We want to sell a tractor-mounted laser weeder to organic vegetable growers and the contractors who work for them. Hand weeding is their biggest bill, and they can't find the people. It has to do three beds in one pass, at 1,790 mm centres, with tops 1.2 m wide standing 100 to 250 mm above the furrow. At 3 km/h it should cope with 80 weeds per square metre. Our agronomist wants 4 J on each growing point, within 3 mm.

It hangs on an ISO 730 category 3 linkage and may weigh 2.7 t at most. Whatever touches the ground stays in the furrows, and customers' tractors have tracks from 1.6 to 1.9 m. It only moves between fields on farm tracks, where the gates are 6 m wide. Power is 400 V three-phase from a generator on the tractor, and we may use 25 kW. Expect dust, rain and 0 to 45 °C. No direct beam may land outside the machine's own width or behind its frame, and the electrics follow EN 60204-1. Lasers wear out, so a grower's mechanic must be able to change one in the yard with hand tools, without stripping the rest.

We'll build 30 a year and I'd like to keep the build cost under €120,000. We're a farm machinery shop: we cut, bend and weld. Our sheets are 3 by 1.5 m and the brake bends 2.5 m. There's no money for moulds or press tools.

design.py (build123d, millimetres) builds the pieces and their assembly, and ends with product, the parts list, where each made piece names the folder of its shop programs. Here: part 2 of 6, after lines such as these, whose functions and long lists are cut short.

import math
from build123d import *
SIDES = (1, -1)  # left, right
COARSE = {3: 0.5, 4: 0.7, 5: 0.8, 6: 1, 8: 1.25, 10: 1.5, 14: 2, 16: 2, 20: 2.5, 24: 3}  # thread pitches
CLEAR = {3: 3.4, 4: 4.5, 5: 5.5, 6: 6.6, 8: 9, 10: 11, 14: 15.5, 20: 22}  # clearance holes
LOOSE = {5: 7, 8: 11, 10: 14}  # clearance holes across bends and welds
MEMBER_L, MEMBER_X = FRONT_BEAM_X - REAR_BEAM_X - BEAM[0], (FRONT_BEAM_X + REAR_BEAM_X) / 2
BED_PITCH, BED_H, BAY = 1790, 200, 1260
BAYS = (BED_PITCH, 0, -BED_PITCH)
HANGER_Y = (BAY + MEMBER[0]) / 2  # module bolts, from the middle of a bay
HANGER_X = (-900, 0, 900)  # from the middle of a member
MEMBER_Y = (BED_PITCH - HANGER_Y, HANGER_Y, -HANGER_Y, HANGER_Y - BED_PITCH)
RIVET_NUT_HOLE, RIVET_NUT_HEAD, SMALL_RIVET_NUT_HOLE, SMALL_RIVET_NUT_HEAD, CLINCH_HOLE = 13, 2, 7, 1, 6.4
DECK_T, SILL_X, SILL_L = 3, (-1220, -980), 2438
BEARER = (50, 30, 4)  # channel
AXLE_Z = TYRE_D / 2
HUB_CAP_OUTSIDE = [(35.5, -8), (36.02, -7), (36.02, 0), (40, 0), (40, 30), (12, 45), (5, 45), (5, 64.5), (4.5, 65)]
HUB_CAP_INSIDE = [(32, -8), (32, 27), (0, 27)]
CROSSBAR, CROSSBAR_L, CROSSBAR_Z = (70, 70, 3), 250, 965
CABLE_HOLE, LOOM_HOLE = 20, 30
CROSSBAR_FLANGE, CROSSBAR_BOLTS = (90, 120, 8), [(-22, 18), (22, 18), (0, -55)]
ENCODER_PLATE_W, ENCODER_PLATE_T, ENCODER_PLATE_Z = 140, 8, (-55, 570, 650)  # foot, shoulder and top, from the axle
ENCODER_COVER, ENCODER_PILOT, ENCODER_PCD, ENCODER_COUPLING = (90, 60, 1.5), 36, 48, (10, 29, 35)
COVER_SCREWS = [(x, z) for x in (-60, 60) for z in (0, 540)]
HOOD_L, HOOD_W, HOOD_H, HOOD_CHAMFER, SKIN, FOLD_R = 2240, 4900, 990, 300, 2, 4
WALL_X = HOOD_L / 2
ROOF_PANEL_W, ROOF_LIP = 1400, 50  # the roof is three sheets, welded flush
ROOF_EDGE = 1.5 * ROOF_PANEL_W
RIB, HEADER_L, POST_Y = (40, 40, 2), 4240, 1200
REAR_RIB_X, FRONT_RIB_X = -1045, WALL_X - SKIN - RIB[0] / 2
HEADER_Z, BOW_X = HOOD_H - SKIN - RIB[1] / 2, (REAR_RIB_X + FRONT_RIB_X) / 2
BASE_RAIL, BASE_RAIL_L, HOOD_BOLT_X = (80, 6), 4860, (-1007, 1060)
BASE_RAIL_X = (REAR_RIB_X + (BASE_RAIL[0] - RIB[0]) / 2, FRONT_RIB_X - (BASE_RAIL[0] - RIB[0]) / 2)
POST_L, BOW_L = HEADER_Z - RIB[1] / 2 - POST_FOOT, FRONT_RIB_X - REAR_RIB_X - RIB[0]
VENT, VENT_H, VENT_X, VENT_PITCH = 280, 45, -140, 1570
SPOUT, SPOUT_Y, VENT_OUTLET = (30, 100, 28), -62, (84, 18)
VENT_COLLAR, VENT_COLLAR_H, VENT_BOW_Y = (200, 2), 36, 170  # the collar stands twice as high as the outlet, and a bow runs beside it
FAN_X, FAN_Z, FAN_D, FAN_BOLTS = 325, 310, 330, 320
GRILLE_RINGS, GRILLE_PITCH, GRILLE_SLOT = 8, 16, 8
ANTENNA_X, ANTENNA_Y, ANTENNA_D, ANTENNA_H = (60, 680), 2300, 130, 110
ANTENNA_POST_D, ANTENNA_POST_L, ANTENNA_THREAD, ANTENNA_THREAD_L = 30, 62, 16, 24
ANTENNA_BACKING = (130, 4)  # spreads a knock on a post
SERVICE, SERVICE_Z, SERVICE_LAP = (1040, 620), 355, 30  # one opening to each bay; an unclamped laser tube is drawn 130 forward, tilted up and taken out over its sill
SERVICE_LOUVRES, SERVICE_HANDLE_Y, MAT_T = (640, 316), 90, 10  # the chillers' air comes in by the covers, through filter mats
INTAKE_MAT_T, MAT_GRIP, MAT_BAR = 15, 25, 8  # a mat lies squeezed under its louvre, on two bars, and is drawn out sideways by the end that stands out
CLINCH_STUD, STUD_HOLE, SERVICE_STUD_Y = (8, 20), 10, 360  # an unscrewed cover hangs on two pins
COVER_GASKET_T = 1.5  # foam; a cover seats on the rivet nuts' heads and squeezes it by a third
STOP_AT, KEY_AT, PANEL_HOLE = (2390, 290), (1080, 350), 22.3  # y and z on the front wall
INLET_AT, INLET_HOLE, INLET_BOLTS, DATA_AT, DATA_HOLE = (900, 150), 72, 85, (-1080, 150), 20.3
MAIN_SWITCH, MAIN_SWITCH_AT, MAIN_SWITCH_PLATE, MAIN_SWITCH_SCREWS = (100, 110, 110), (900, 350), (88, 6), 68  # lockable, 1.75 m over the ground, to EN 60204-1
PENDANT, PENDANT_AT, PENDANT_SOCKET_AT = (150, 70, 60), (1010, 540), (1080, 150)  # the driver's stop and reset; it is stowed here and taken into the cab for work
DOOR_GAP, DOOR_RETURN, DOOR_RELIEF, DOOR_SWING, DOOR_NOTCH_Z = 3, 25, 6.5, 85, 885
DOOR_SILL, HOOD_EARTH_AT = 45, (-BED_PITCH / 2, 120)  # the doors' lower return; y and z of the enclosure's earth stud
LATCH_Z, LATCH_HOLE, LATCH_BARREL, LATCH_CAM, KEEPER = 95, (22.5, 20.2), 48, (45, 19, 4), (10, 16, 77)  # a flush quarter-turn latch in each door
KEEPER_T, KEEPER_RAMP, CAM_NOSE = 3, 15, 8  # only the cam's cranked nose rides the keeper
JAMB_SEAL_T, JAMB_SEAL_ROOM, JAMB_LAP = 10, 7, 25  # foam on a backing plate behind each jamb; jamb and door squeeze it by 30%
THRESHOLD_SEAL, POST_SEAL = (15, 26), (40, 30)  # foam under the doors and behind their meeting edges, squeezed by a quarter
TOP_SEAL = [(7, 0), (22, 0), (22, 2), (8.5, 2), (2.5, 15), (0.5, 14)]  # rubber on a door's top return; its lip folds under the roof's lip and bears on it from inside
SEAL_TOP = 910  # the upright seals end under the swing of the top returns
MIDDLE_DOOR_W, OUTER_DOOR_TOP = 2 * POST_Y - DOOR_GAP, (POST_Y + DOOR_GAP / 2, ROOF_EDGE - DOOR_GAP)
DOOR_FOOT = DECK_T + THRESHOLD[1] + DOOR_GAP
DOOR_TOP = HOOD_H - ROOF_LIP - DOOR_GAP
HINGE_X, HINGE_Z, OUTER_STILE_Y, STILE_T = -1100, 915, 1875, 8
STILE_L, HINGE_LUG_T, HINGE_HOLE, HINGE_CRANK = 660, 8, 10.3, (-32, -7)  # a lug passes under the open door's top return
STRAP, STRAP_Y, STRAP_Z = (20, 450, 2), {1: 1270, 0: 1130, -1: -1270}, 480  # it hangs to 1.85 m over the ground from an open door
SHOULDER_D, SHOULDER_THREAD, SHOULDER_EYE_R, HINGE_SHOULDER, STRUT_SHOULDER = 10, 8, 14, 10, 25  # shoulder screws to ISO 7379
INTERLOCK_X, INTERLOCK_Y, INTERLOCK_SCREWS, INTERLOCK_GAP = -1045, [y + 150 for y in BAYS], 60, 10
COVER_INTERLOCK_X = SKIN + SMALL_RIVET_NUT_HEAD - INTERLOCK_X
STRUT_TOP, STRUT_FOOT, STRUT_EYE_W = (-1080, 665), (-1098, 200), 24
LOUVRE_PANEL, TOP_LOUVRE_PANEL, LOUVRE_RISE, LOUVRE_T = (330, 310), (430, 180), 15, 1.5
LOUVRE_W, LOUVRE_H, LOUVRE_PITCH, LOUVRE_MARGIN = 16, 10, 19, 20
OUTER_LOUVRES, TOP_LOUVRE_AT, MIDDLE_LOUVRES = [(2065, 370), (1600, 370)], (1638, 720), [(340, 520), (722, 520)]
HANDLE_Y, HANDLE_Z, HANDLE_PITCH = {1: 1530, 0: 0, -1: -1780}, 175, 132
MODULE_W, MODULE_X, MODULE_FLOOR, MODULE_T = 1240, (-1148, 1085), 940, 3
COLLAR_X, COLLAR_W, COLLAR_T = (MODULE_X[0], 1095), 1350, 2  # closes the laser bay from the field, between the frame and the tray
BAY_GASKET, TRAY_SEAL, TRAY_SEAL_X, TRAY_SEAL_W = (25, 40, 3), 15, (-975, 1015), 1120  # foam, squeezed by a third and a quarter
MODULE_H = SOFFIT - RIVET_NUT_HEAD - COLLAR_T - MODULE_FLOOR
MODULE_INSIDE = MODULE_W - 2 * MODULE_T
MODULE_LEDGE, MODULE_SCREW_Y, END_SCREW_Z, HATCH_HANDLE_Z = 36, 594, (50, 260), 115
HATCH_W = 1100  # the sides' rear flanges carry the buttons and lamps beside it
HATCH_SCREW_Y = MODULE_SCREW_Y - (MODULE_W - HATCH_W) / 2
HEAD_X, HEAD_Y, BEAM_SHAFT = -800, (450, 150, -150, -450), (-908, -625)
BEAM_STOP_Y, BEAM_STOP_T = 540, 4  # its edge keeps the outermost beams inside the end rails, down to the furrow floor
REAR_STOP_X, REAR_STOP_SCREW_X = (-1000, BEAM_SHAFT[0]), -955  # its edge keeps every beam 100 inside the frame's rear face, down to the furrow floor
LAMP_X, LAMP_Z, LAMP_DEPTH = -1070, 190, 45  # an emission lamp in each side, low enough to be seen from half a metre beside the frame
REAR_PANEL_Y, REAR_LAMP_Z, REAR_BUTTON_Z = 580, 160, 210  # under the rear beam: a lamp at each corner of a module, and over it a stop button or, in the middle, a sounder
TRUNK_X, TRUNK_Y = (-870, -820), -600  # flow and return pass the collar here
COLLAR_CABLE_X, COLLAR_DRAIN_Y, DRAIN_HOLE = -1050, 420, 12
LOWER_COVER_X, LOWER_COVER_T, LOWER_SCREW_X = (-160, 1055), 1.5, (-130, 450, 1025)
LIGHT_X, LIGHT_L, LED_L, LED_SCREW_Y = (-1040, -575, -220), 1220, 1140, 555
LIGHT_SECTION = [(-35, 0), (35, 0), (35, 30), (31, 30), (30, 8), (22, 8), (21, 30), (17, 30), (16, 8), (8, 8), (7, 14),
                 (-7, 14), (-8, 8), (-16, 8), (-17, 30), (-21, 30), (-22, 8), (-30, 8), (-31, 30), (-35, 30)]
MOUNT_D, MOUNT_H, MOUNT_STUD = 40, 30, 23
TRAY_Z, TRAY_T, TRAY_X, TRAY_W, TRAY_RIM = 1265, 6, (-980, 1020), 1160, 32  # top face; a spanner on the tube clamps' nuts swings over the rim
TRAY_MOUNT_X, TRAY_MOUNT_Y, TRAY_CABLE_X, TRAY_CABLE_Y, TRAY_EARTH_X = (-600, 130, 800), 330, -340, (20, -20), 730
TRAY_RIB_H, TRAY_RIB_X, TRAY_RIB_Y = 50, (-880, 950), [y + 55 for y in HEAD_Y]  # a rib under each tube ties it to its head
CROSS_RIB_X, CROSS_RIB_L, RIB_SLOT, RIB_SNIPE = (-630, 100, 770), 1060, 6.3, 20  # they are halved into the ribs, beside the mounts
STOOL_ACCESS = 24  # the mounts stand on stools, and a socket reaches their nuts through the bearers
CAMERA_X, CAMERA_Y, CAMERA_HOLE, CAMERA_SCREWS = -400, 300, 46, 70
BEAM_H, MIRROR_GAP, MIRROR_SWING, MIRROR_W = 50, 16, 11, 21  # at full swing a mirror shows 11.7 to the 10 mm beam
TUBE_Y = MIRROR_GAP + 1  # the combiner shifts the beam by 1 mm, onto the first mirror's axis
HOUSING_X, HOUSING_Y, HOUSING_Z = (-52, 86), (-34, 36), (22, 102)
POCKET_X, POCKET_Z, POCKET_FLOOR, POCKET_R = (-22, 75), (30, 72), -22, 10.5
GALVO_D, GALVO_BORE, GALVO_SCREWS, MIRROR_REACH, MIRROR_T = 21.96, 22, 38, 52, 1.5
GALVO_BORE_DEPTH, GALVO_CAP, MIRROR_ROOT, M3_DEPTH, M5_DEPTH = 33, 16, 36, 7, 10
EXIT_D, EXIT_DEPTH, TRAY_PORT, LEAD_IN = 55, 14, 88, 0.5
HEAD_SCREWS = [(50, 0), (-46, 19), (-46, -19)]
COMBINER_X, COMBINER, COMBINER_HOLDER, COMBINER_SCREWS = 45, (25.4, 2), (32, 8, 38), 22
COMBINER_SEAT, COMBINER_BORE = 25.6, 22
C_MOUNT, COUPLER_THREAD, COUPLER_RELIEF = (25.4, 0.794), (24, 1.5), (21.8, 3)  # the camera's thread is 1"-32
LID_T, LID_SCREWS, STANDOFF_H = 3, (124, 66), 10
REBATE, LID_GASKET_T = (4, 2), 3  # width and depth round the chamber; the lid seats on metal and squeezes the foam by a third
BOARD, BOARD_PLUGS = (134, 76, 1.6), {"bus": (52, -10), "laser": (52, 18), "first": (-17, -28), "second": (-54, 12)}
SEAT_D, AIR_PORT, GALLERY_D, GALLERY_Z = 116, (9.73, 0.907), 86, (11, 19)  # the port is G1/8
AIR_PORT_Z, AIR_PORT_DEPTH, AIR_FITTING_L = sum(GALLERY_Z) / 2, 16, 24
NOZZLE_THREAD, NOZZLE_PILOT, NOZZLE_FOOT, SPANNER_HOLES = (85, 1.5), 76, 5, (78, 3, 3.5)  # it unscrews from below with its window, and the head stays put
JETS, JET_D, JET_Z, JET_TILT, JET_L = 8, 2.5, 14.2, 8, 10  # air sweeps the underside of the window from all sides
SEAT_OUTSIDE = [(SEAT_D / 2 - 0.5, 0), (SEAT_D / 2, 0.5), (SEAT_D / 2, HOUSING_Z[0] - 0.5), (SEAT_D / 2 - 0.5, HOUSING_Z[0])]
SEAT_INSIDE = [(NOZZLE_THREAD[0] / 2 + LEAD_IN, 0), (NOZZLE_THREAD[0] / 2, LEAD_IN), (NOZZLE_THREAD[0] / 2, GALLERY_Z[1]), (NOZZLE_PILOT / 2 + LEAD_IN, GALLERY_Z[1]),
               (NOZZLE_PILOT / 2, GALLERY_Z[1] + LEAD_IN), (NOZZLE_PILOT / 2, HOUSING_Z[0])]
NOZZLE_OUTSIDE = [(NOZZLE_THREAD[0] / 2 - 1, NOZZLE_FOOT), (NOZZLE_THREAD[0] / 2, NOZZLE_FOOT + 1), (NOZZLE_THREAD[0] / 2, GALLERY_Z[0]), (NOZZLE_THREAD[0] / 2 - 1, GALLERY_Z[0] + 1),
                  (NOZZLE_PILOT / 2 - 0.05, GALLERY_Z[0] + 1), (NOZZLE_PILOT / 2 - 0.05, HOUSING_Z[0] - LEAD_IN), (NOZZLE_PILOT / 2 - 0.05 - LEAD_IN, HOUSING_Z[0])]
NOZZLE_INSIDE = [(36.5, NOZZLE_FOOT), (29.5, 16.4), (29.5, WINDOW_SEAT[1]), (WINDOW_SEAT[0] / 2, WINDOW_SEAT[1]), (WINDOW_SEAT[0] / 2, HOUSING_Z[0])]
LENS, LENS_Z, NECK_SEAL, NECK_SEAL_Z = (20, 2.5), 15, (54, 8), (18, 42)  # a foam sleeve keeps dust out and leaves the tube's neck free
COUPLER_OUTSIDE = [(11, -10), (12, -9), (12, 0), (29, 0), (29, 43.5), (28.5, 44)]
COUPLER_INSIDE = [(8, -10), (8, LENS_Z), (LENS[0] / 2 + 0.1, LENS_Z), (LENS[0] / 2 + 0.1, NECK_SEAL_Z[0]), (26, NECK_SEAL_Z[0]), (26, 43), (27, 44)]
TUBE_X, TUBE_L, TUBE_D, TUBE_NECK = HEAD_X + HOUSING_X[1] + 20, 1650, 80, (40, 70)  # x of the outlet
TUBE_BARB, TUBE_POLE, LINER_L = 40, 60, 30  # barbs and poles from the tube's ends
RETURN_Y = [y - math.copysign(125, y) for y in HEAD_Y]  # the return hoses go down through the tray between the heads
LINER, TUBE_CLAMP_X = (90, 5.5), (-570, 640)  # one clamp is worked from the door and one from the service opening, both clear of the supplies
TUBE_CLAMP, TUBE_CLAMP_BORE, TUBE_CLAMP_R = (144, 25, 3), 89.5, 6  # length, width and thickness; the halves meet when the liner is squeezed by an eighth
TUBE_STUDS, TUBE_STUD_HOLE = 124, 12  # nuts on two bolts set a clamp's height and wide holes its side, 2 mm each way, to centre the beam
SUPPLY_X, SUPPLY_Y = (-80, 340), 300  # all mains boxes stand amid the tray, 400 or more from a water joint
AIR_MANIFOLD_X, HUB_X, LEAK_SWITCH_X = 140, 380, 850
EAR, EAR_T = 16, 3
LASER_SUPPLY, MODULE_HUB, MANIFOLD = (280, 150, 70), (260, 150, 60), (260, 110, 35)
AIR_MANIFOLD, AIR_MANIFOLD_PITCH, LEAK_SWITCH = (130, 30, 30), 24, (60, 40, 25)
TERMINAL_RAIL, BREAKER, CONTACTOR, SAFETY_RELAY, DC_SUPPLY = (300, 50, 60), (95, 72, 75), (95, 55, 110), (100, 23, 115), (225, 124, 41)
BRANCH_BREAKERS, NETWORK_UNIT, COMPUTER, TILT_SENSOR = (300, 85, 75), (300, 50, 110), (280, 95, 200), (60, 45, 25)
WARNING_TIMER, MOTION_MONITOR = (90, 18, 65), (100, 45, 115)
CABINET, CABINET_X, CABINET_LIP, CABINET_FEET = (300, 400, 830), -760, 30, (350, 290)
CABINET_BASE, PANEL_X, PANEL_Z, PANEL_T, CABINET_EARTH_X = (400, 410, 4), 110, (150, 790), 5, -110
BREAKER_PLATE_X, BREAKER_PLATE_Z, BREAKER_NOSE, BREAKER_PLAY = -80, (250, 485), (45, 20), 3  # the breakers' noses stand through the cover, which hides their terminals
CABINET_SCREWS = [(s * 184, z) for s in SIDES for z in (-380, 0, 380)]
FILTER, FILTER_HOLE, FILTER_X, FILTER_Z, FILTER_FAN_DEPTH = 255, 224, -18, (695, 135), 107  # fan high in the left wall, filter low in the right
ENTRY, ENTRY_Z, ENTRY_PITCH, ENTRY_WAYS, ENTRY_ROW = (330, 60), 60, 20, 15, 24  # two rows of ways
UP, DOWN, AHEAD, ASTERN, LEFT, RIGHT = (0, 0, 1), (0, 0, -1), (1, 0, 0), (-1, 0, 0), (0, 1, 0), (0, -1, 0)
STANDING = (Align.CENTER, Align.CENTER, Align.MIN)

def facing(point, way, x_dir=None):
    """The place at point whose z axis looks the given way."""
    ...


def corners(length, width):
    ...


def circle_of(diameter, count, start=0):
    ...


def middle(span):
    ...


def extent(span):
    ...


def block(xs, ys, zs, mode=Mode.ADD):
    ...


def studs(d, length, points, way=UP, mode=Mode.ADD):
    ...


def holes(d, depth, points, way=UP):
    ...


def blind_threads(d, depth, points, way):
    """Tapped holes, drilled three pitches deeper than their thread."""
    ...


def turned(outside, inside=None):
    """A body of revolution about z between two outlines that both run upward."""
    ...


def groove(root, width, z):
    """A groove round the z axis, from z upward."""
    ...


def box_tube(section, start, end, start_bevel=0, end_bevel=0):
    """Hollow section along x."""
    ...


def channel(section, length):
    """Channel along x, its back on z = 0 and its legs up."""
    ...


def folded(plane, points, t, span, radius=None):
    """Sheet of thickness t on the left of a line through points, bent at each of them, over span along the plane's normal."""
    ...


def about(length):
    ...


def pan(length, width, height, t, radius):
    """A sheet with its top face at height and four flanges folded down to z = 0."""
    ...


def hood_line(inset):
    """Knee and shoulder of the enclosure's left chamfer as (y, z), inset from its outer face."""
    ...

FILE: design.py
def make_hub_cap():
    with BuildPart() as cap:
        turned(HUB_CAP_OUTSIDE, [*HUB_CAP_INSIDE, (0, HUB_CAP_OUTSIDE[-1][1])])
    return cap.part


def make_crossbar():
    with BuildPart() as bar:
        box_tube(CROSSBAR, 0, CROSSBAR_L)
    return bar.part


def make_crossbar_flange():
    w, h, t = CROSSBAR_FLANGE
    with BuildPart() as flange:
        with BuildSketch():
            with Locations((0, (w - h) / 2)):
                RectangleRounded(w, h, 12)
            Circle(LOOM_HOLE / 2, mode=Mode.SUBTRACT)  # passes the arm's grommet
        extrude(amount=t)
        holes(8, t, [(x, y, 0) for x, y in CROSSBAR_BOLTS])
    return flange.part


def make_encoder_plate():
    foot, shoulder, top = ENCODER_PLATE_Z
    bar = CROSSBAR_Z - AXLE_Z
    with BuildPart() as plate:
        block(about(ENCODER_PLATE_W), (foot, shoulder), (0, ENCODER_PLATE_T))
        block(about(ENCODER_COVER[0]), (shoulder, top), (0, ENCODER_PLATE_T))
        fillet(plate.edges().filter_by(Axis.Z), 10)
        holes(ENCODER_PILOT + 0.3, ENCODER_PLATE_T, [(0, 0, 0)])
        holes(CLEAR[3], ENCODER_PLATE_T, [(x, y, 0) for x, y in circle_of(ENCODER_PCD, 3, 90)])
        holes(CABLE_HOLE, ENCODER_PLATE_T, [(0, bar, 0)])
        holes(LOOSE[8], ENCODER_PLATE_T, [(x, bar + y, 0) for x, y in CROSSBAR_BOLTS])
        holes(5, ENCODER_PLATE_T, [(x, y, 0) for x, y in COVER_SCREWS])
    return plate.part


def make_encoder_cover():
    w, h, t = ENCODER_COVER
    foot, shoulder, top = ENCODER_PLATE_Z
    brim = ENCODER_PLATE_W / 2
    with BuildPart() as cover:
        folded(Plane.XZ, [(brim, t), (w / 2, t), (w / 2, h), (-w / 2, h), (-w / 2, t), (-brim, t)], t, (3.5 - top, -3.5 - foot))
        folded(Plane.YZ, [(top, 1), (top, h), (foot, h), (foot, 4)], t, about(w - 7))  # end flaps; the lower one lets water out
        for s in SIDES:
            block((s * (w / 2 - 2 * t), s * brim), (shoulder, top), (0, 4), Mode.SUBTRACT)
        holes(LOOSE[5], t, [(x, y, 0) for x, y in COVER_SCREWS])
    return cover.part


# Enclosure

def make_roof_panel(vent_y):
    with BuildPart() as panel:
        folded(Plane.XZ, [(WALL_X, -ROOF_LIP), (WALL_X, 0), (-WALL_X, 0), (-WALL_X, -ROOF_LIP)], SKIN, about(ROOF_PANEL_W))
        holes(VENT_COLLAR[0] - 10, SKIN, [(VENT_X, vent_y, 0)], DOWN)
    return panel.part


def make_middle_roof_panel():
    return make_roof_panel(0)


def make_left_roof_panel():
    return make_roof_panel(VENT_PITCH - ROOF_PANEL_W)


def make_right_roof_panel():
    return make_roof_panel(ROOF_PANEL_W - VENT_PITCH)


def end_wall():
    folded(Plane.YZ, [(HOOD_W / 2, 0), *hood_line(0), (ROOF_EDGE, HOOD_H)], SKIN, about(HOOD_L), FOLD_R)


ANTENNA_FOOT = HOOD_H - HOOD_CHAMFER + HOOD_W / 2 - ANTENNA_Y  # height of the chamfer under the posts


def make_left_end_panel():
    with BuildPart() as panel:
        end_wall()
        holes(20, SKIN, [(x, ANTENNA_Y, ANTENNA_FOOT) for x in ANTENNA_X], (0, -1, -1))
    return panel.part


def make_right_end_panel():
    with BuildPart() as panel:
        end_wall()
        mirror(about=Plane.XZ, mode=Mode.REPLACE)
        with BuildSketch(Plane((FAN_X, -HOOD_W / 2, FAN_Z), x_dir=AHEAD, z_dir=LEFT)):  # finger guard
            for ring in range(GRILLE_RINGS):
                Circle(FAN_D / 2 - ring * GRILLE_PITCH)
                Circle(FAN_D / 2 - ring * GRILLE_PITCH - GRILLE_SLOT, mode=Mode.SUBTRACT)
            for spoke in (0, 60, 120):
                Rectangle(FAN_D + 10, 12, rotation=spoke, mode=Mode.SUBTRACT)
        extrude(amount=SKIN, mode=Mode.SUBTRACT)
        holes(CLEAR[6], SKIN, [(FAN_X + x, -HOOD_W / 2, FAN_Z + z) for x, z in corners(FAN_BOLTS, FAN_BOLTS)], LEFT)
    return panel.part


SERVICE_SCREWS = [*corners(*[size + SERVICE_LAP for size in SERVICE]), *corners(360, SERVICE[1] + SERVICE_LAP), *[(x, 0) for x in about(SERVICE[0] + SERVICE_LAP)]]
SERVICE_STUDS = [(s * SERVICE_STUD_Y, (SERVICE[1] + SERVICE_LAP) / 2) for s in SIDES]


def service_opening(y):
    with BuildSketch(Plane((-SKIN, y, SERVICE_Z), x_dir=LEFT, z_dir=AHEAD)) as opening:
        RectangleRounded(*SERVICE, 10)
        with Locations(*SERVICE_SCREWS):
            Circle(SMALL_RIVET_NUT_HOLE / 2)
        with Locations(*SERVICE_STUDS):
            Circle(CLINCH_STUD[0] / 2)
    extrude(opening.sketch, amount=2 * SKIN, mode=Mode.SUBTRACT)


def make_flat_cover(size, screws):
    with BuildPart() as cover:
        with BuildSketch():
            RectangleRounded(*size, 6)
        extrude(amount=SKIN)
        holes(LOOSE[5], SKIN, [(x, y, 0) for x, y in screws])
    return cover.part


def make_cover_gasket(size, opening, screws):
    with BuildPart() as gasket:
        with BuildSketch():
            RectangleRounded(*size, 6)
            RectangleRounded(*opening, 10, mode=Mode.SUBTRACT)
        extrude(amount=COVER_GASKET_T)
        holes(11, COVER_GASKET_T, [(x, y, 0) for x, y in screws])  # round the rivet nuts' heads
    return gasket.part


def make_service_cover():
    w, h = (size - 2 * LOUVRE_MARGIN for size in LOUVRE_PANEL)
    with BuildPart() as cover:
        add(make_flat_cover([size + 2 * SERVICE_LAP for size in SERVICE], SERVICE_SCREWS))
        with BuildSketch():
            with Locations(*corners(*SERVICE_LOUVRES)):
                with GridLocations((w + MAT_BAR) / 3, 0, 3, 1):
                    RectangleRounded((w - 2 * MAT_BAR) / 3, h, 10)
        extrude(amount=SKIN, mode=Mode.SUBTRACT)
        holes(STUD_HOLE, SKIN, [(x, y, 0) for x, y in SERVICE_STUDS])
        holes(CLEAR[6], SKIN, [(x, y, 0) for x, y in corners(2 * SERVICE_HANDLE_Y, HANDLE_PITCH)])
    return cover.part


def make_service_gasket():
    return make_cover_gasket([size + 2 * SERVICE_LAP for size in SERVICE], SERVICE, SERVICE_SCREWS + SERVICE_STUDS)


MAIN_SWITCH_POINTS = [(MAIN_SWITCH_AT[0] + y, MAIN_SWITCH_AT[1] + z) for y, z in corners(MAIN_SWITCH_SCREWS, MAIN_SWITCH_SCREWS)]


def make_middle_front_panel():
    with BuildPart() as panel:
        block((0, SKIN), about(2 * POST_Y), (0, HOOD_H - ROOF_LIP))
        service_opening(0)
        holes(CLEAR[8], SKIN, [(0, *HOOD_EARTH_AT)], AHEAD)
        holes(INLET_HOLE, SKIN, [(0, *INLET_AT)], AHEAD)
        holes(CLEAR[5], SKIN, [(0, INLET_AT[0] + y, INLET_AT[1] + z) for y, z in corners(INLET_BOLTS, INLET_BOLTS)], AHEAD)
        holes(PANEL_HOLE, SKIN, [(0, *KEY_AT), (0, *MAIN_SWITCH_AT)], AHEAD)
        holes(CLEAR[5], SKIN, [(0, *spot) for spot in MAIN_SWITCH_POINTS], AHEAD)
        holes(DATA_HOLE, SKIN, [(0, *DATA_AT), (0, *PENDANT_SOCKET_AT)], AHEAD)
    return panel.part


def make_outer_front_panel():
    eave = HOOD_H - ROOF_LIP
    with BuildPart() as panel:
        with BuildSketch(Plane.YZ) as outline:
            Polygon((POST_Y, 0), (HOOD_W / 2 - SKIN, 0), *hood_line(SKIN), (ROOF_EDGE, HOOD_H - SKIN), (ROOF_EDGE, eave), (POST_Y, eave), align=None)
            fillet([outline.vertices().sort_by_distance(corner)[0] for corner in hood_line(SKIN)], FOLD_R)
            with Locations(STOP_AT):
                Circle(PANEL_HOLE / 2, mode=Mode.SUBTRACT)
        extrude(amount=SKIN / 2, both=True)
        service_opening(BED_PITCH)
    return panel.part


def make_door_jamb():
    foot, knee = DECK_T + 1, hood_line(ROOF_LIP)[0]
    with BuildPart() as jamb:
        with BuildSketch(Plane.YZ) as outline:
            Polygon((HOOD_W / 2 - ROOF_LIP, foot), (HOOD_W / 2 - SKIN, foot), *hood_line(SKIN), (ROOF_EDGE, HOOD_H - SKIN), (ROOF_EDGE, DOOR_NOTCH_Z),
                    (sum(knee) - DOOR_NOTCH_Z, DOOR_NOTCH_Z), knee, align=None)
            fillet([outline.vertices().sort_by_distance(corner)[0] for corner in hood_line(SKIN)], FOLD_R)
        extrude(amount=SKIN / 2, both=True)
    return jamb.part


def make_jamb_lining(foot, t):
    """It lies behind the left jamb, from the end wall to well inside the doorway."""
    wall, knee, notch, edge = hood_line(SKIN)[0], hood_line(ROOF_LIP + JAMB_LAP)[0], DOOR_NOTCH_Z - JAMB_LAP, ROOF_EDGE - JAMB_LAP
    with BuildPart() as lining:
        with BuildSketch(Plane.YZ) as outline:
            Polygon((wall[0], foot), wall, (sum(wall) - SEAL_TOP, SEAL_TOP), (edge, SEAL_TOP), (edge, notch), (sum(knee) - notch, notch), knee, (knee[0], foot), align=None)
            fillet(outline.vertices().sort_by_distance(wall)[0], FOLD_R)
        extrude(amount=t / 2, both=True)
    return lining.part


def make_jamb_backing():
    return make_jamb_lining(DECK_T + 1, SKIN)


def make_jamb_seal():
    return make_jamb_lining(DECK_T, JAMB_SEAL_T)


POST_SEAL_Z = (DECK_T + THRESHOLD_SEAL[1], SEAL_TOP)


def make_post_seal():
    with BuildPart() as seal:
        block(about(POST_SEAL[0]), about(POST_SEAL[1]), POST_SEAL_Z)
    return seal.part


def make_top_seal(length):
    with BuildPart() as seal:
        with BuildSketch(Plane.YZ):
            Polygon(*TOP_SEAL, align=None)
        extrude(amount=length / 2, both=True)
    return seal.part


def make_middle_top_seal():
    return make_top_seal(MIDDLE_DOOR_W)


def make_outer_top_seal():
    return make_top_seal(extent(OUTER_DOOR_TOP))


def make_header():
    with BuildPart() as header:
        box_tube(RIB, *about(HEADER_L))
    return header.part


def make_roof_bow():
    with BuildPart() as bow:
        box_tube(RIB, *about(BOW_L))
        holes(6.5, RIB[2], [(0, 0, -RIB[1] / 2)])  # vent for welding
    return bow.part


def make_wall_post():
    with BuildPart() as post:
        box_tube(RIB, 0, POST_L)
        holes(6.5, RIB[2], [(30, 0, -RIB[1] / 2)])  # vent for welding
    return post.part


def make_front_base_rail():
    with BuildPart() as rail:
        Box(BASE_RAIL[0], BASE_RAIL_L, BASE_RAIL[1], align=STANDING)
        holes(LOOSE[10], BASE_RAIL[1], [(HOOD_BOLT_X[1] - BASE_RAIL_X[1], y, 0) for y in MEMBER_Y])
        holes(5, BASE_RAIL[1], [(COVER_INTERLOCK_X - BASE_RAIL_X[1], y + s * INTERLOCK_SCREWS / 2, 0) for y in BAYS for s in SIDES])
    return rail.part


def make_rear_base_rail():
    with BuildPart() as rail:
        Box(BASE_RAIL[0], BASE_RAIL_L, BASE_RAIL[1], align=STANDING)
        holes(LOOSE[10], BASE_RAIL[1], [(HOOD_BOLT_X[0] - BASE_RAIL_X[0], y, 0) for y in MEMBER_Y])
        holes(5, BASE_RAIL[1], [(INTERLOCK_X - BASE_RAIL_X[0], y + s * INTERLOCK_SCREWS / 2, 0) for y in INTERLOCK_Y for s in SIDES])
    return rail.part


def make_latch_keeper():
    """The latch's cam climbs a wing and draws the door shut against the wings' tips."""
    depth, back, h = KEEPER
    ramp = math.radians(KEEPER_RAMP)
    tip = KEEPER_T * math.cos(ramp)
    reach = back / 2 + (depth - tip) / math.tan(ramp)
    with BuildPart() as keeper:
        folded(Plane.XY, [(tip, -reach), (depth, -back / 2), (depth, back / 2), (tip, reach)], KEEPER_T, (0, h))
    return keeper.part


def make_vent_cap():
    with BuildPart() as cap:
        pan(VENT, VENT, VENT_H, SKIN, 6)  # its corners are welded shut
        block((-VENT / 2, SKIN - VENT / 2), [SPOUT_Y + y for y in about(VENT_OUTLET[0])], (0, VENT_OUTLET[1]), Mode.SUBTRACT)
    return cap.part


def make_vent_spout():
    length, w, h = SPOUT
    with BuildPart() as spout:
        folded(Plane.YZ, [(w / 2, 0), (w / 2, h), (-w / 2, h), (-w / 2, 0)], SKIN, (-length, 0), FOLD_R)
    return spout.part


def make_vent_collar():
    d, wall = VENT_COLLAR
    with BuildPart() as collar:
        Cylinder(d / 2, VENT_COLLAR_H, align=STANDING)
        Cylinder(d / 2 - wall, VENT_COLLAR_H, align=STANDING, mode=Mode.SUBTRACT)
    return collar.part


def make_antenna_post():
    with BuildPart() as post:
        studs(ANTENNA_POST_D, ANTENNA_POST_L + ANTENNA_POST_D, [(0, 0, ANTENNA_POST_L)], DOWN)
        split(bisect_by=Plane((0, 0, 0), z_dir=(0, 1, 1)))
        holes(ANTENNA_THREAD - COARSE[ANTENNA_THREAD], 2 * ANTENNA_POST_L, [(0, 0, ANTENNA_POST_L)], DOWN)
        holes(ANTENNA_THREAD, ANTENNA_THREAD_L, [(0, 0, ANTENNA_POST_L)], DOWN)
    return post.part


def make_antenna_backing():
    d, t = ANTENNA_BACKING
    with BuildPart() as backing:
        Cylinder(d / 2, t, align=STANDING)
        holes(CABLE_HOLE, t, [(0, 0, 0)])
    return backing.part


def door_openings(side):
    for (y, z), (w, h) in door_louvres(side):
        with BuildSketch(Plane((0, y, z), x_dir=LEFT, z_dir=AHEAD)) as window:
            RectangleRounded(w - 2 * LOUVRE_MARGIN, h - 2 * LOUVRE_MARGIN, 10)
        extrude(window.sketch, amount=SKIN, mode=Mode.SUBTRACT)
    holes(CLEAR[6], SKIN, [(0, HANDLE_Y[side] + s * HANDLE_PITCH / 2, HANDLE_Z) for s in SIDES], AHEAD)
    holes(CLINCH_STUD[0], SKIN, [(0, STRAP_Y[side], STRAP_Z)], AHEAD)
    with BuildSketch(Plane((0, side * BED_PITCH, LATCH_Z), x_dir=LEFT, z_dir=AHEAD)) as keyhole:  # two flats keep the latch from turning
        Circle(LATCH_HOLE[0] / 2)
        Rectangle(LATCH_HOLE[1], 2 * LATCH_HOLE[0], mode=Mode.INTERSECT)
    extrude(keyhole.sketch, amount=SKIN, mode=Mode.SUBTRACT)


def door_louvres(side):
    """Middle (y, z) and size of each louvre panel on the left (1), middle (0) or right (-1) door."""
    if side == 0:
        return [((s * y, z), LOUVRE_PANEL) for s in SIDES for y, z in MIDDLE_LOUVRES]
    return [*[((side * y, z), LOUVRE_PANEL) for y, z in OUTER_LOUVRES], ((side * TOP_LOUVRE_AT[0], TOP_LOUVRE_AT[1]), TOP_LOUVRE_PANEL)]


def make_middle_door():
    edge = MIDDLE_DOOR_W / 2
    with BuildPart() as door:
        folded(Plane.XY, [(DOOR_RETURN, edge), (0, edge), (0, -edge), (DOOR_RETURN, -edge)], SKIN, (DOOR_FOOT + DOOR_RELIEF, DOOR_TOP - DOOR_RELIEF), FOLD_R)
        folded(Plane.XZ, [(0, HANDLE_Z), (0, DOOR_FOOT), (DOOR_SILL, DOOR_FOOT)], SKIN, about(2 * (edge - DOOR_RELIEF)), FOLD_R)
        folded(Plane.XZ, [(DOOR_RETURN, DOOR_TOP), (0, DOOR_TOP), (0, HANDLE_Z)], SKIN, about(2 * (edge - DOOR_RELIEF)), FOLD_R)
        door_openings(0)
    return door.part


def outer_door():
    edge, notch_y = OUTER_DOOR_TOP
    knee, notch_z = hood_line(ROOF_LIP + DOOR_GAP)[0], DOOR_NOTCH_Z - DOOR_GAP
    low, high = DOOR_FOOT + DOOR_RELIEF, DOOR_TOP - DOOR_RELIEF
    with BuildSketch(Plane.YZ) as leaf:
        Polygon((edge + DOOR_RETURN, low), (knee[0], low), knee, (sum(knee) - notch_z, notch_z), (notch_y, notch_z), (notch_y, high), (edge + DOOR_RETURN, high), align=None)
    extrude(leaf.sketch, amount=SKIN)
    folded(Plane.XY, [(0, edge + 2 * DOOR_RETURN), (0, edge), (DOOR_RETURN, edge)], SKIN, (low, high), FOLD_R)
    folded(Plane.XZ, [(0, HANDLE_Z), (0, DOOR_FOOT), (DOOR_SILL, DOOR_FOOT)], SKIN, (JAMB_LAP - knee[0], -edge - DOOR_RELIEF), FOLD_R)
    folded(Plane.XZ, [(DOOR_RETURN, DOOR_TOP), (0, DOOR_TOP), (0, HANDLE_Z)], SKIN, (-notch_y, -edge - DOOR_RELIEF), FOLD_R)


def make_left_door():
    with BuildPart() as door:
        outer_door()
        door_openings(1)
    return door.part


def make_right_door():
    with BuildPart() as door:
        outer_door()
        mirror(about=Plane.XZ, mode=Mode.REPLACE)
        door_openings(-1)
    return door.part


def louvre_rows(size):
    count = int((size[1] - 2 * LOUVRE_MARGIN - LOUVRE_W) // LOUVRE_PITCH) + 1
    return [(k - (count - 1) / 2) * LOUVRE_PITCH for k in range(count)]


def louvre_hood(length):
    """The room under one louvre: highest along its cut edge, falling to the other three."""
    with BuildPart(mode=Mode.PRIVATE) as hood:
        with BuildSketch(Plane.YZ):
            Polygon((-LOUVRE_W / 2, 0), (LOUVRE_W / 2, 0), (-LOUVRE_W / 2, LOUVRE_H), align=None)
        extrude(amount=length / 2, both=True)
        with BuildSketch(Plane.XZ):
            Trapezoid(length, LOUVRE_H, 45, align=(Align.CENTER, Align.MIN))
        extrude(amount=LOUVRE_W, both=True, mode=Mode.INTERSECT)
    return hood.part


def louvres(size):
    hood = louvre_hood(size[0] - 2 * LOUVRE_MARGIN)
    for z, mode in ((LOUVRE_RISE, Mode.ADD), (LOUVRE_RISE - LOUVRE_T, Mode.SUBTRACT)):
        with Locations(*[(0, y, z) for y in louvre_rows(size)]):
            add(hood, mode=mode)


def make_louvred_pan(size):
    with BuildPart() as panel:
        pan(*size, LOUVRE_RISE, LOUVRE_T, LOUVRE_T)
        louvres(size)
    return panel.part


def mat_sleeve():
    """A louvre panel's pan, open at both sides."""
    w, h = LOUVRE_PANEL
    folded(Plane.YZ, [(h / 2, 0), (h / 2, LOUVRE_RISE), (-h / 2, LOUVRE_RISE), (-h / 2, 0)], LOUVRE_T, about(w))


def make_intake_louvre():
    with BuildPart() as panel:
        mat_sleeve()
        louvres(LOUVRE_PANEL)
    return panel.part


def make_louvre_panel():
    return make_louvred_pan(LOUVRE_PANEL)


def make_top_louvre_panel():
    return make_louvred_pan(TOP_LOUVRE_PANEL)

def make_door_stile():
    back, ear_x, ear_z, eye = SKIN - WALL_X - HINGE_X, STRUT_TOP[0] - HINGE_X, STRUT_TOP[1] - HINGE_Z, SHOULDER_EYE_R
    with BuildPart() as stile:
        with BuildSketch(Plane.XZ) as outline:
            Polygon((back, eye), (back, -STILE_L), (4, -STILE_L), (ear_x + eye, ear_z), (eye, eye), align=None)
            fillet(outline.vertices().filter_by_position(Axis.X, 0, 50), 4)
        extrude(amount=STILE_T / 2, both=True)
        holes(SHOULDER_THREAD, STILE_T, [(0, -STILE_T / 2, 0), (ear_x, -STILE_T / 2, ear_z)], LEFT)
    return stile.part


def make_hinge_lug():
    near, far, top = REAR_RIB_X - 16 - HINGE_X, REAR_RIB_X + 16 - HINGE_X, HEADER_Z - RIB[1] / 2 - HINGE_Z
    low, high = HINGE_CRANK
    with BuildPart() as lug:
        with BuildSketch(Plane.XZ):
            Polygon((-12, high), (6, low), (far, low), (far, top), (near, top), (near, high), align=None)
            Circle(SHOULDER_EYE_R)
            Circle(HINGE_HOLE / 2, mode=Mode.SUBTRACT)
        extrude(amount=HINGE_LUG_T / 2, both=True)
    return lug.part


def make_strut_anchor():
    with BuildPart() as anchor:
        with BuildSketch(Plane.XZ):
            Polygon((0, -SHOULDER_EYE_R), (REAR_RIB_X + 10 - STRUT_FOOT[0], -25), (REAR_RIB_X + 10 - STRUT_FOOT[0], 25), (0, SHOULDER_EYE_R), align=None)
            Circle(SHOULDER_EYE_R)
            Circle(SHOULDER_THREAD / 2, mode=Mode.SUBTRACT)
        extrude(amount=STILE_T / 2, both=True)
    return anchor.part


# Modules

def make_left_module_side():
    wall, ledge, relief = MODULE_W / 2, MODULE_W / 2 - MODULE_LEDGE, 2 * MODULE_T + 1
    rear, front = MODULE_X
    with BuildPart() as side:
        folded(Plane.YZ, [(ledge, 0), (wall, 0), (wall, MODULE_H - MODULE_T), (HANGER_Y + 20, MODULE_H - MODULE_T)], MODULE_T, (rear + relief, front - relief))
        folded(Plane.XY, [(front, ledge), (front, wall), (rear, wall), (rear, HATCH_W / 2 - MODULE_LEDGE)], MODULE_T, (relief, MODULE_H - relief))
        block(BEAM_SHAFT, (ledge, wall), (0, relief + MODULE_T), Mode.SUBTRACT)  # the outer beam passes here
        holes(LOOSE[10], MODULE_T, [(MEMBER_X + x, HANGER_Y, MODULE_H) for x in HANGER_X], DOWN)
        holes(LOOSE[5], MODULE_T, [(x, MODULE_SCREW_Y, 0) for x in (*LIGHT_X, REAR_STOP_SCREW_X)])
        holes(PANEL_HOLE, MODULE_T, [(LAMP_X, wall, LAMP_Z)], RIGHT)
        holes(CLINCH_HOLE, MODULE_T, [(x, MODULE_SCREW_Y, 0) for x in LOWER_SCREW_X])
        holes(CLINCH_HOLE, MODULE_T, [(x, y, z) for x, y in ((rear, HATCH_SCREW_Y), (front - MODULE_T, MODULE_SCREW_Y)) for z in END_SCREW_Z], AHEAD)
        holes(PANEL_HOLE, MODULE_T, [(rear, REAR_PANEL_Y, z) for z in (REAR_LAMP_Z, REAR_BUTTON_Z)], AHEAD)
    return side.part


def make_right_module_side():
    with BuildPart() as side:
        mirror(make_left_module_side(), about=Plane.XZ)
    return side.part


def module_end(width, screw_y):
    block((-SKIN, 0), about(width), (DOOR_RELIEF, MODULE_H - DOOR_RELIEF))
    folded(Plane.XZ, [(20, MODULE_H), (-SKIN, MODULE_H), (-SKIN, 0), (20, 0)], SKIN, about(width - 2 * MODULE_LEDGE - 6))
    holes(LOOSE[5], SKIN, [(0, s * screw_y, z) for s in SIDES for z in END_SCREW_Z], ASTERN)


def make_module_front():
    with BuildPart() as panel:
        module_end(MODULE_W, MODULE_SCREW_Y)
    return panel.part


def make_module_hatch():
    with BuildPart() as hatch:
        module_end(HATCH_W, HATCH_SCREW_Y)
        holes(CLEAR[6], SKIN, [(0, s * HANDLE_PITCH / 2, HATCH_HANDLE_Z) for s in SIDES], ASTERN)
    return hatch.part


def make_lower_cover():
    rear, front = LOWER_COVER_X
    with BuildPart() as cover:
        block((rear + 4, front - 4), about(MODULE_W - 14), (-LOWER_COVER_T, 0))
        folded(Plane.XZ, [(rear, 25), (rear, -LOWER_COVER_T), (front, -LOWER_COVER_T), (front, 25)], LOWER_COVER_T, about(MODULE_W - 2 * MODULE_LEDGE - 6))
        holes(LOOSE[5], LOWER_COVER_T, [(x, s * MODULE_SCREW_Y, 0) for x in LOWER_SCREW_X for s in SIDES], DOWN)
    return cover.part


HANGER_POINTS = [(MEMBER_X + x, s * HANGER_Y, 0) for x in HANGER_X for s in SIDES]
TRUNK_POINTS = [(x, TRUNK_Y, COLLAR_T) for x in TRUNK_X]
COLLAR_CABLE_POINTS, COLLAR_DRAIN_POINTS = ([(COLLAR_CABLE_X, s * y, COLLAR_T) for s in SIDES] for y in (REAR_PANEL_Y, COLLAR_DRAIN_Y))


def flat_frame(xs, width, ends, sides, t):
    """A sheet over xs with an opening, which leaves bands of the given widths at its two ends and along its sides."""
    opening = (xs[0] + ends[0], xs[1] - ends[1])
    with BuildSketch() as outline:
        with Locations((middle(xs), 0)):
            RectangleRounded(extent(xs), width, 6)
        with Locations((middle(opening), 0)):
            RectangleRounded(extent(opening), width - 2 * sides, 10, mode=Mode.SUBTRACT)
    extrude(outline.sketch, amount=t)


def make_module_collar():
    land = TRAY_SEAL + 3
    with BuildPart() as collar:
        flat_frame(COLLAR_X, COLLAR_W, [abs(a - b) + land for a, b in zip(COLLAR_X, TRAY_SEAL_X)], (COLLAR_W - TRAY_SEAL_W) / 2 + land, COLLAR_T)
        holes(CLEAR[10] + 1, COLLAR_T, HANGER_POINTS)
        for d, points in ((LOOM_HOLE, TRUNK_POINTS), (CABLE_HOLE, COLLAR_CABLE_POINTS), (DRAIN_HOLE, COLLAR_DRAIN_POINTS)):
            holes(d, COLLAR_T, points, DOWN)
    return collar.part


def make_bay_gasket():
    end, side, t = BAY_GASKET
    with BuildPart() as gasket:
        flat_frame(COLLAR_X, COLLAR_W, (end, end), side, t)
        holes(21, t, HANGER_POINTS)  # round the rivet nuts' heads
    return gasket.part


def make_tray_seal():
    with BuildPart() as seal:
        flat_frame(TRAY_SEAL_X, TRAY_SEAL_W, (TRAY_SEAL, TRAY_SEAL), TRAY_SEAL, TRAY_SEAL)
    return seal.part


def make_beam_stop():
    """It hangs under a module's ledge by the screws of two light bars, and its tongue reaches in between their strobes."""
    pitch = extent(LIGHT_X)
    with BuildPart() as stop:
        block(about(pitch + 30), (LED_L / 2 + 5, MODULE_W / 2 - MODULE_T), (-BEAM_STOP_T, 0))
        block(about(pitch - 70), (BEAM_STOP_Y, MODULE_SCREW_Y), (-BEAM_STOP_T, 0))
        fillet(stop.edges().filter_by(Axis.Z), 4)
        holes(CLEAR[5], BEAM_STOP_T, [(x, MODULE_SCREW_Y, 0) for x in about(pitch)], DOWN)
        holes(LOOSE[5], BEAM_STOP_T, [(REAR_STOP_SCREW_X - middle(LIGHT_X), MODULE_SCREW_Y, 0)], DOWN)
    return stop.part


def make_rear_beam_stop():
    """It lies on a module's ledges, behind the beams, and its rear edge is turned up."""
    with BuildPart() as stop:
        folded(Plane.XZ, [(REAR_STOP_X[0], 30), (REAR_STOP_X[0], 0), (REAR_STOP_X[1], 0)], BEAM_STOP_T, about(LIGHT_L), 1.5 * BEAM_STOP_T)
        holes(CLINCH_HOLE, BEAM_STOP_T, [(REAR_STOP_SCREW_X, s * MODULE_SCREW_Y, 0) for s in SIDES])
    return stop.part


def make_tray_bearer():
    with BuildPart() as bearer:
        channel(BEARER, MODULE_INSIDE)
        holes(STOOL_ACCESS, BEARER[2], [(s * TRAY_MOUNT_Y, 0, 0) for s in SIDES])
    return bearer.part


def make_mount_stool():
    with BuildPart() as stool:
        channel(BEARER, MOUNT_D)
        holes(CLEAR[8], BEARER[2], [(0, 0, 0)])
    return stool.part


def make_manifold_bearer():
    with BuildPart() as bearer:
        channel(BEARER, MODULE_INSIDE)
        holes(5, BEARER[2], [(x, y, 0) for x, y, _ in ear_points(MANIFOLD)])
    return bearer.part


def make_light_bar():
    with BuildPart() as bar:
        with BuildSketch(Plane.YZ):
            Polygon(*LIGHT_SECTION, align=None)
        extrude(amount=LIGHT_L / 2, both=True)
        holes(5, 20, [(s * x, 0, 0) for s in SIDES for x in (MODULE_SCREW_Y, LED_SCREW_Y)])
    return bar.part


def ear_points(size):
    """The two screws of a bought box, on top of its ears."""
    return [(s * (size[0] + EAR) / 2, 0, EAR_T) for s in SIDES]


TRAY_BOXES = [*[("Laser supply", LASER_SUPPLY, x, MIRROR_GAP + s * SUPPLY_Y) for s in SIDES for x in SUPPLY_X],
              ("Scanner supply", DC_SUPPLY, SUPPLY_X[0], MIRROR_GAP), ("Air manifold", AIR_MANIFOLD, AIR_MANIFOLD_X, MIRROR_GAP),
              ("Module hub", MODULE_HUB, HUB_X, MIRROR_GAP), ("Leak switch", LEAK_SWITCH, LEAK_SWITCH_X, MIRROR_GAP)]
TRAY_HOSE_POINTS = [(TUBE_X + TUBE_L - TUBE_BARB, y + TUBE_Y, 0) for y in HEAD_Y] + [(TUBE_X + TUBE_BARB, y, 0) for y in RETURN_Y]
TUBE_STUD_POINTS = [(x, y + TUBE_Y + v) for x in TUBE_CLAMP_X for y in HEAD_Y for v in about(TUBE_STUDS)]


def make_optical_tray():
    half = TRAY_W / 2
    with BuildPart() as tray:
        folded(Plane.YZ, [(-half, TRAY_RIM), (-half, -TRAY_T), (half, -TRAY_T), (half, TRAY_RIM)], TRAY_T, TRAY_X, 10)
        holes(TRAY_PORT, TRAY_T, [(HEAD_X, y, 0) for y in HEAD_Y], DOWN)
        holes(CLEAR[5], TRAY_T, [(HEAD_X + u, y + v, 0) for y in HEAD_Y for u, v in HEAD_SCREWS], DOWN)
        holes(CAMERA_HOLE, TRAY_T, [(CAMERA_X, s * CAMERA_Y, 0) for s in SIDES], DOWN)
        holes(LOOM_HOLE, TRAY_T, [(TRAY_CABLE_X, y, 0) for y in TRAY_CABLE_Y], DOWN)
        holes(CABLE_HOLE, TRAY_T, TRAY_HOSE_POINTS, DOWN)
        holes(CLEAR[8], TRAY_T, [(TRAY_EARTH_X, MIRROR_GAP, 0)], DOWN)
        holes(LOOSE[8], TRAY_T, [(x, s * TRAY_MOUNT_Y, 0) for x in TRAY_MOUNT_X for s in SIDES], DOWN)
        holes(5, TRAY_T, [(CAMERA_X, s * CAMERA_Y + y, 0) for s in SIDES for y in about(CAMERA_SCREWS)], DOWN)
        holes(CLEAR[8], TRAY_T, [(x, y, 0) for x, y in TUBE_STUD_POINTS], DOWN)
        holes(5, TRAY_T, [(x + u, y, 0) for _, size, x, y in TRAY_BOXES for u, _, _ in ear_points(size)], DOWN)
    return tray.part


def make_rib(span, crossings, slot):
    """A plate on edge under the tray, with a slot over the heights in slot at each crossing."""
    a, b = span
    with BuildPart() as rib:
        with BuildSketch(Plane.XZ):
            Polygon((a, 0), (a, RIB_SNIPE - TRAY_RIB_H), (a + RIB_SNIPE / 2, -TRAY_RIB_H), (b - RIB_SNIPE / 2, -TRAY_RIB_H), (b, RIB_SNIPE - TRAY_RIB_H), (b, 0), align=None)
            with Locations(*[(x, middle(slot)) for x in crossings]):
                Rectangle(RIB_SLOT, extent(slot), mode=Mode.SUBTRACT)
        extrude(amount=TRAY_T / 2, both=True)
    return rib.part


def make_tray_rib():
    return make_rib(TRAY_RIB_X, CROSS_RIB_X, (TRAY_T - RIB_SLOT - TRAY_RIB_H / 2, 0))


def make_cross_rib():
    return make_rib(about(CROSS_RIB_L), TRAY_RIB_Y, (-TRAY_RIB_H, -TRAY_RIB_H / 2))


def make_tube_clamp():
    """One half, arched over the x axis."""
    length, w, t = TUBE_CLAMP
    r = TUBE_CLAMP_BORE / 2
    with BuildPart() as clamp:
        with BuildSketch(Plane.YZ) as strap:
            Circle(r + t)
            split(bisect_by=Plane.ZX)
            Rectangle(length, t, align=(Align.CENTER, Align.MIN))
            Circle(r, mode=Mode.SUBTRACT)
            for level, radius in ((t, TUBE_CLAMP_R - t / 2), (0, TUBE_CLAMP_R + t / 2)):
                fillet([strap.vertices().sort_by_distance((s * (r + level), level))[0] for s in SIDES], radius)
        extrude(amount=w / 2, both=True)
        holes(TUBE_STUD_HOLE, t, [(0, y, 0) for y in about(TUBE_STUDS)])
    return clamp.part


def make_tube_liner():
    d, wall = LINER
    with BuildPart() as liner:
        Cylinder(d / 2, LINER_L)
        Cylinder(d / 2 - wall, LINER_L, mode=Mode.SUBTRACT)
    return liner.part


# Scan head

LID_POINTS = [(middle(HOUSING_X) + x, HOUSING_Y[1], middle(HOUSING_Z) + z) for x, z in corners(*LID_SCREWS)]
FIRST_GALVO_AT, SECOND_GALVO_AT = (0, MIRROR_GAP, HOUSING_Z[1]), (HOUSING_X[0], 0, BEAM_H)
FIRST_GALVO_POINTS = [(x, MIRROR_GAP, HOUSING_Z[1]) for x in about(GALVO_SCREWS)]
SECOND_GALVO_POINTS = [(HOUSING_X[0], y, BEAM_H) for y in about(GALVO_SCREWS)]
REBATE_FLOOR = Plane((middle(POCKET_X), HOUSING_Y[1] - REBATE[1], middle(POCKET_Z)), x_dir=AHEAD, z_dir=LEFT)
REBATE_OUTLINE = (extent(POCKET_X) + 2 * REBATE[0], extent(POCKET_Z) + 2 * REBATE[0], POCKET_R + REBATE[0])
COMBINER_POINTS = [(COMBINER_X + x, MIRROR_GAP + y, HOUSING_Z[1]) for x, y in circle_of(COMBINER_SCREWS, 2, -45)]


def make_scan_housing():
    with BuildPart() as housing:
        block(HOUSING_X, HOUSING_Y, HOUSING_Z)
        with BuildSketch(Plane((middle(POCKET_X), POCKET_FLOOR, middle(POCKET_Z)), x_dir=AHEAD, z_dir=LEFT)):
            RectangleRounded(extent(POCKET_X), extent(POCKET_Z), POCKET_R)
        extrude(amount=extent(HOUSING_Y), mode=Mode.SUBTRACT)
        with BuildSketch(REBATE_FLOOR):
            RectangleRounded(*REBATE_OUTLINE)
        extrude(amount=REBATE[1], mode=Mode.SUBTRACT)
        with Locations(facing(FIRST_GALVO_AT, UP), facing(SECOND_GALVO_AT, ASTERN)):
            CounterSinkHole(GALVO_BORE / 2, GALVO_BORE / 2 + LEAD_IN, GALVO_BORE_DEPTH, 90)
        blind_threads(3, M3_DEPTH, FIRST_GALVO_POINTS, DOWN)
        blind_threads(3, M3_DEPTH, SECOND_GALVO_POINTS, AHEAD)
        blind_threads(3, M3_DEPTH, LID_POINTS, RIGHT)
        holes(CLEAR[3], GALVO_BORE_DEPTH, COMBINER_POINTS, DOWN)
        holes(EXIT_D, EXIT_DEPTH, [(0, 0, HOUSING_Z[0])])
        blind_threads(5, M5_DEPTH, [(x, y, HOUSING_Z[0]) for x, y in HEAD_SCREWS], UP)  # the front one opens into the chamber; its screw's thread lock seals it
        holes(C_MOUNT[0], POCKET_FLOOR - HOUSING_Y[0], [(COMBINER_X, HOUSING_Y[0], BEAM_H)], LEFT)
        holes(COUPLER_THREAD[0], HOUSING_X[1] - POCKET_X[1] + 2, [(HOUSING_X[1], TUBE_Y, BEAM_H)], ASTERN)
    return housing.part


def make_combiner_holder():
    w, t, h = COMBINER_HOLDER
    top = POCKET_Z[1] - BEAM_H
    with BuildPart() as holder:
        block(about(w), (top - h, top), about(t))
        holes(COMBINER_BORE, t, [(0, 0, t / 2)], DOWN)
        holes(COMBINER_SEAT, t / 2 + COMBINER[1], [(0, 0, t / 2)], DOWN)
        blind_threads(3, M3_DEPTH, [(x, top, 0) for x in about(COMBINER_SCREWS)], RIGHT)
    return holder.part


def make_head_seat():
    with BuildPart() as seat:
        turned(SEAT_OUTSIDE, SEAT_INSIDE)
        holes(GALLERY_D, extent(GALLERY_Z), [(0, 0, GALLERY_Z[0])])  # leads the air round the nozzle, and is the thread's relief
        holes(CLEAR[5], HOUSING_Z[0], [(x, y, 0) for x, y in HEAD_SCREWS])
        holes(AIR_PORT[0], AIR_PORT_DEPTH / 2, [(-SEAT_D / 2, 0, AIR_PORT_Z)], AHEAD)
        holes(AIR_PORT[0] - AIR_PORT[1], AIR_PORT_DEPTH, [(-SEAT_D / 2, 0, AIR_PORT_Z)], AHEAD)
    return seat.part


JET_LINES = [((x, y, JET_Z), Vector(-x, -y, NOZZLE_PILOT / 2 * math.tan(math.radians(JET_TILT))).normalized()) for x, y in circle_of(NOZZLE_PILOT, JETS, 180 / JETS)]
SPANNER_POINTS = [(0, y, NOZZLE_FOOT) for y in about(SPANNER_HOLES[0])]


def make_air_nozzle():
    with BuildPart() as nozzle:
        turned(NOZZLE_OUTSIDE, NOZZLE_INSIDE)
        for point, way in JET_LINES:
            holes(JET_D, JET_L + 1, [Vector(point) - way], way)
        _, d, depth = SPANNER_HOLES
        holes(d, depth, SPANNER_POINTS)
        with Locations(*[(x, y, z + depth) for x, y, z in SPANNER_POINTS]):
            Cone(d / 2, 0, 0.3 * d, align=STANDING, mode=Mode.SUBTRACT)
    return nozzle.part


def make_laser_coupler():
    with BuildPart() as coupler:
        turned(COUPLER_OUTSIDE, COUPLER_INSIDE)
        groove(*COUPLER_RELIEF, -COUPLER_RELIEF[1])
    return coupler.part


def make_neck_seal():
    d, wall = NECK_SEAL
    with BuildPart() as seal:
        turned([(d / 2, z) for z in NECK_SEAL_Z], [(d / 2 - wall, z) for z in NECK_SEAL_Z])
    return seal.part


def make_housing_lid():
    with BuildPart() as lid:
        with BuildSketch():
            RectangleRounded(extent(HOUSING_X), extent(HOUSING_Z), 2)
        extrude(amount=LID_T)
        holes(CLEAR[3], LID_T, [(x, y, 0) for x, y in corners(*LID_SCREWS)])
    return lid.part


def make_lid_gasket():
    with BuildPart() as gasket:
        with BuildSketch():
            RectangleRounded(*REBATE_OUTLINE)
            RectangleRounded(extent(POCKET_X), extent(POCKET_Z), POCKET_R, mode=Mode.SUBTRACT)
        extrude(amount=LID_GASKET_T)
    return gasket.part


def make_head_board():
    with BuildPart() as board:
        Box(*BOARD, align=STANDING)
        holes(3.2, BOARD[2], [(x, y, 0) for x, y in corners(*LID_SCREWS)])
    return board.part


# Cabinets and ducts

def make_cabinet_shell():
    x, y, h = CABINET[0] / 2, CABINET[1] / 2, CABINET[2]
    with BuildPart() as shell:
        folded(Plane.XY, [(-x, CABINET_LIP - y), (-x, -y), (x, -y), (x, y), (-x, y), (-x, y - CABINET_LIP)], SKIN, (0, h))
        block((x - SKIN, x), about(ENTRY[0]), [ENTRY_Z + ENTRY_ROW / 2 + z for z in about(ENTRY[1])], Mode.SUBTRACT)
        for s, z in zip(SIDES, FILTER_Z):
            block([FILTER_X + u for u in about(FILTER_HOLE)], (s * y, s * (y - SKIN)), [z + v for v in about(FILTER_HOLE)], Mode.SUBTRACT)
        holes(SMALL_RIVET_NUT_HOLE, SKIN, [(-x, u, h / 2 + v) for u, v in CABINET_SCREWS], AHEAD)
    return shell.part


def make_cabinet_lip():
    """Backs the gasket across the top and the foot of the mouth."""
    with BuildPart() as lip:
        block((0, SKIN), about(CABINET[1] - 2 * CABINET_LIP), about(CABINET_LIP))
    return lip.part


def make_cabinet_base():
    with BuildPart() as base:
        with BuildSketch():
            RectangleRounded(*CABINET_BASE[:2], 15)
        extrude(amount=-CABINET_BASE[2])
        holes(LOOSE[8], CABINET_BASE[2], [(x, y, 0) for x, y in corners(*CABINET_FEET)], DOWN)
        holes(CLEAR[8], CABINET_BASE[2], [(CABINET_EARTH_X, 0, 0)], DOWN)
    return base.part


def make_cabinet_top():
    with BuildPart() as top:
        with BuildSketch():
            RectangleRounded(*CABINET[:2], 2 * SKIN)
        extrude(amount=SKIN)
    return top.part


def make_cabinet_cover():
    return make_flat_cover(CABINET[1:], CABINET_SCREWS)


def make_cabinet_gasket():
    return make_cover_gasket((CABINET[1] - 4 * SKIN, CABINET[2]), [size - 2 * CABINET_LIP for size in CABINET[1:]], CABINET_SCREWS)


# Name, size, y and z on the mounting plate, and whether it stands upright.
POWER_GEAR = [("Terminal rail", TERMINAL_RAIL, 0, 190, False), ("Contactor", CONTACTOR, 45, 560, True), ("Contactor", CONTACTOR, -25, 560, True),
              ("Safety relay", SAFETY_RELAY, -85, 560, True), ("Warning timer", WARNING_TIMER, -130, 560, True), ("Control supply", DC_SUPPLY, -20, 710, False)]
BREAKER_GEAR = [("Main breaker", BREAKER, 114, 415, True), ("Branch breakers", BRANCH_BREAKERS, 0, 300, False)]
COMPUTER_GEAR = [POWER_GEAR[0], ("Network unit", NETWORK_UNIT, 0, 270, False), *[("Vision computer", COMPUTER, y, 470, True) for y in (110, 0, -110)],
                 ("Tilt sensor", TILT_SENSOR, 0, 710, False), ("Motion monitor", MOTION_MONITOR, -120, 710, True)]


def gear_place(y, z, upright, x=PANEL_X):
    return facing((x, y, z), ASTERN, UP if upright else RIGHT)


def gear_screws(gear, x=PANEL_X):
    return [(gear_place(*at, x) * Pos(ear)).position for _, size, *at in gear for ear in ear_points(size)]


def make_mounting_plate(gear, x=PANEL_X, zs=PANEL_Z):
    with BuildPart() as plate:
        block((x, x + PANEL_T), about(CABINET[1] - 2 * SKIN), zs)
        holes(5, EAR_T + PANEL_T, gear_screws(gear, x), AHEAD)
    return plate.part


def make_power_mounting_plate():
    return make_mounting_plate(POWER_GEAR)


def make_computer_mounting_plate():
    return make_mounting_plate(COMPUTER_GEAR)


def make_breaker_plate():
    return make_mounting_plate(BREAKER_GEAR, BREAKER_PLATE_X, BREAKER_PLATE_Z)


def make_power_cabinet_cover():
    with BuildPart() as cover:
        add(make_cabinet_cover())
        with BuildSketch():
            for _, (length, width, _), y, z, upright in BREAKER_GEAR:
                with Locations((y, CABINET[2] / 2 - z)):
                    RectangleRounded((width if upright else length) + BREAKER_PLAY, BREAKER_NOSE[0] + BREAKER_PLAY, 1)
        extrude(amount=SKIN, mode=Mode.SUBTRACT)
    return cover.part
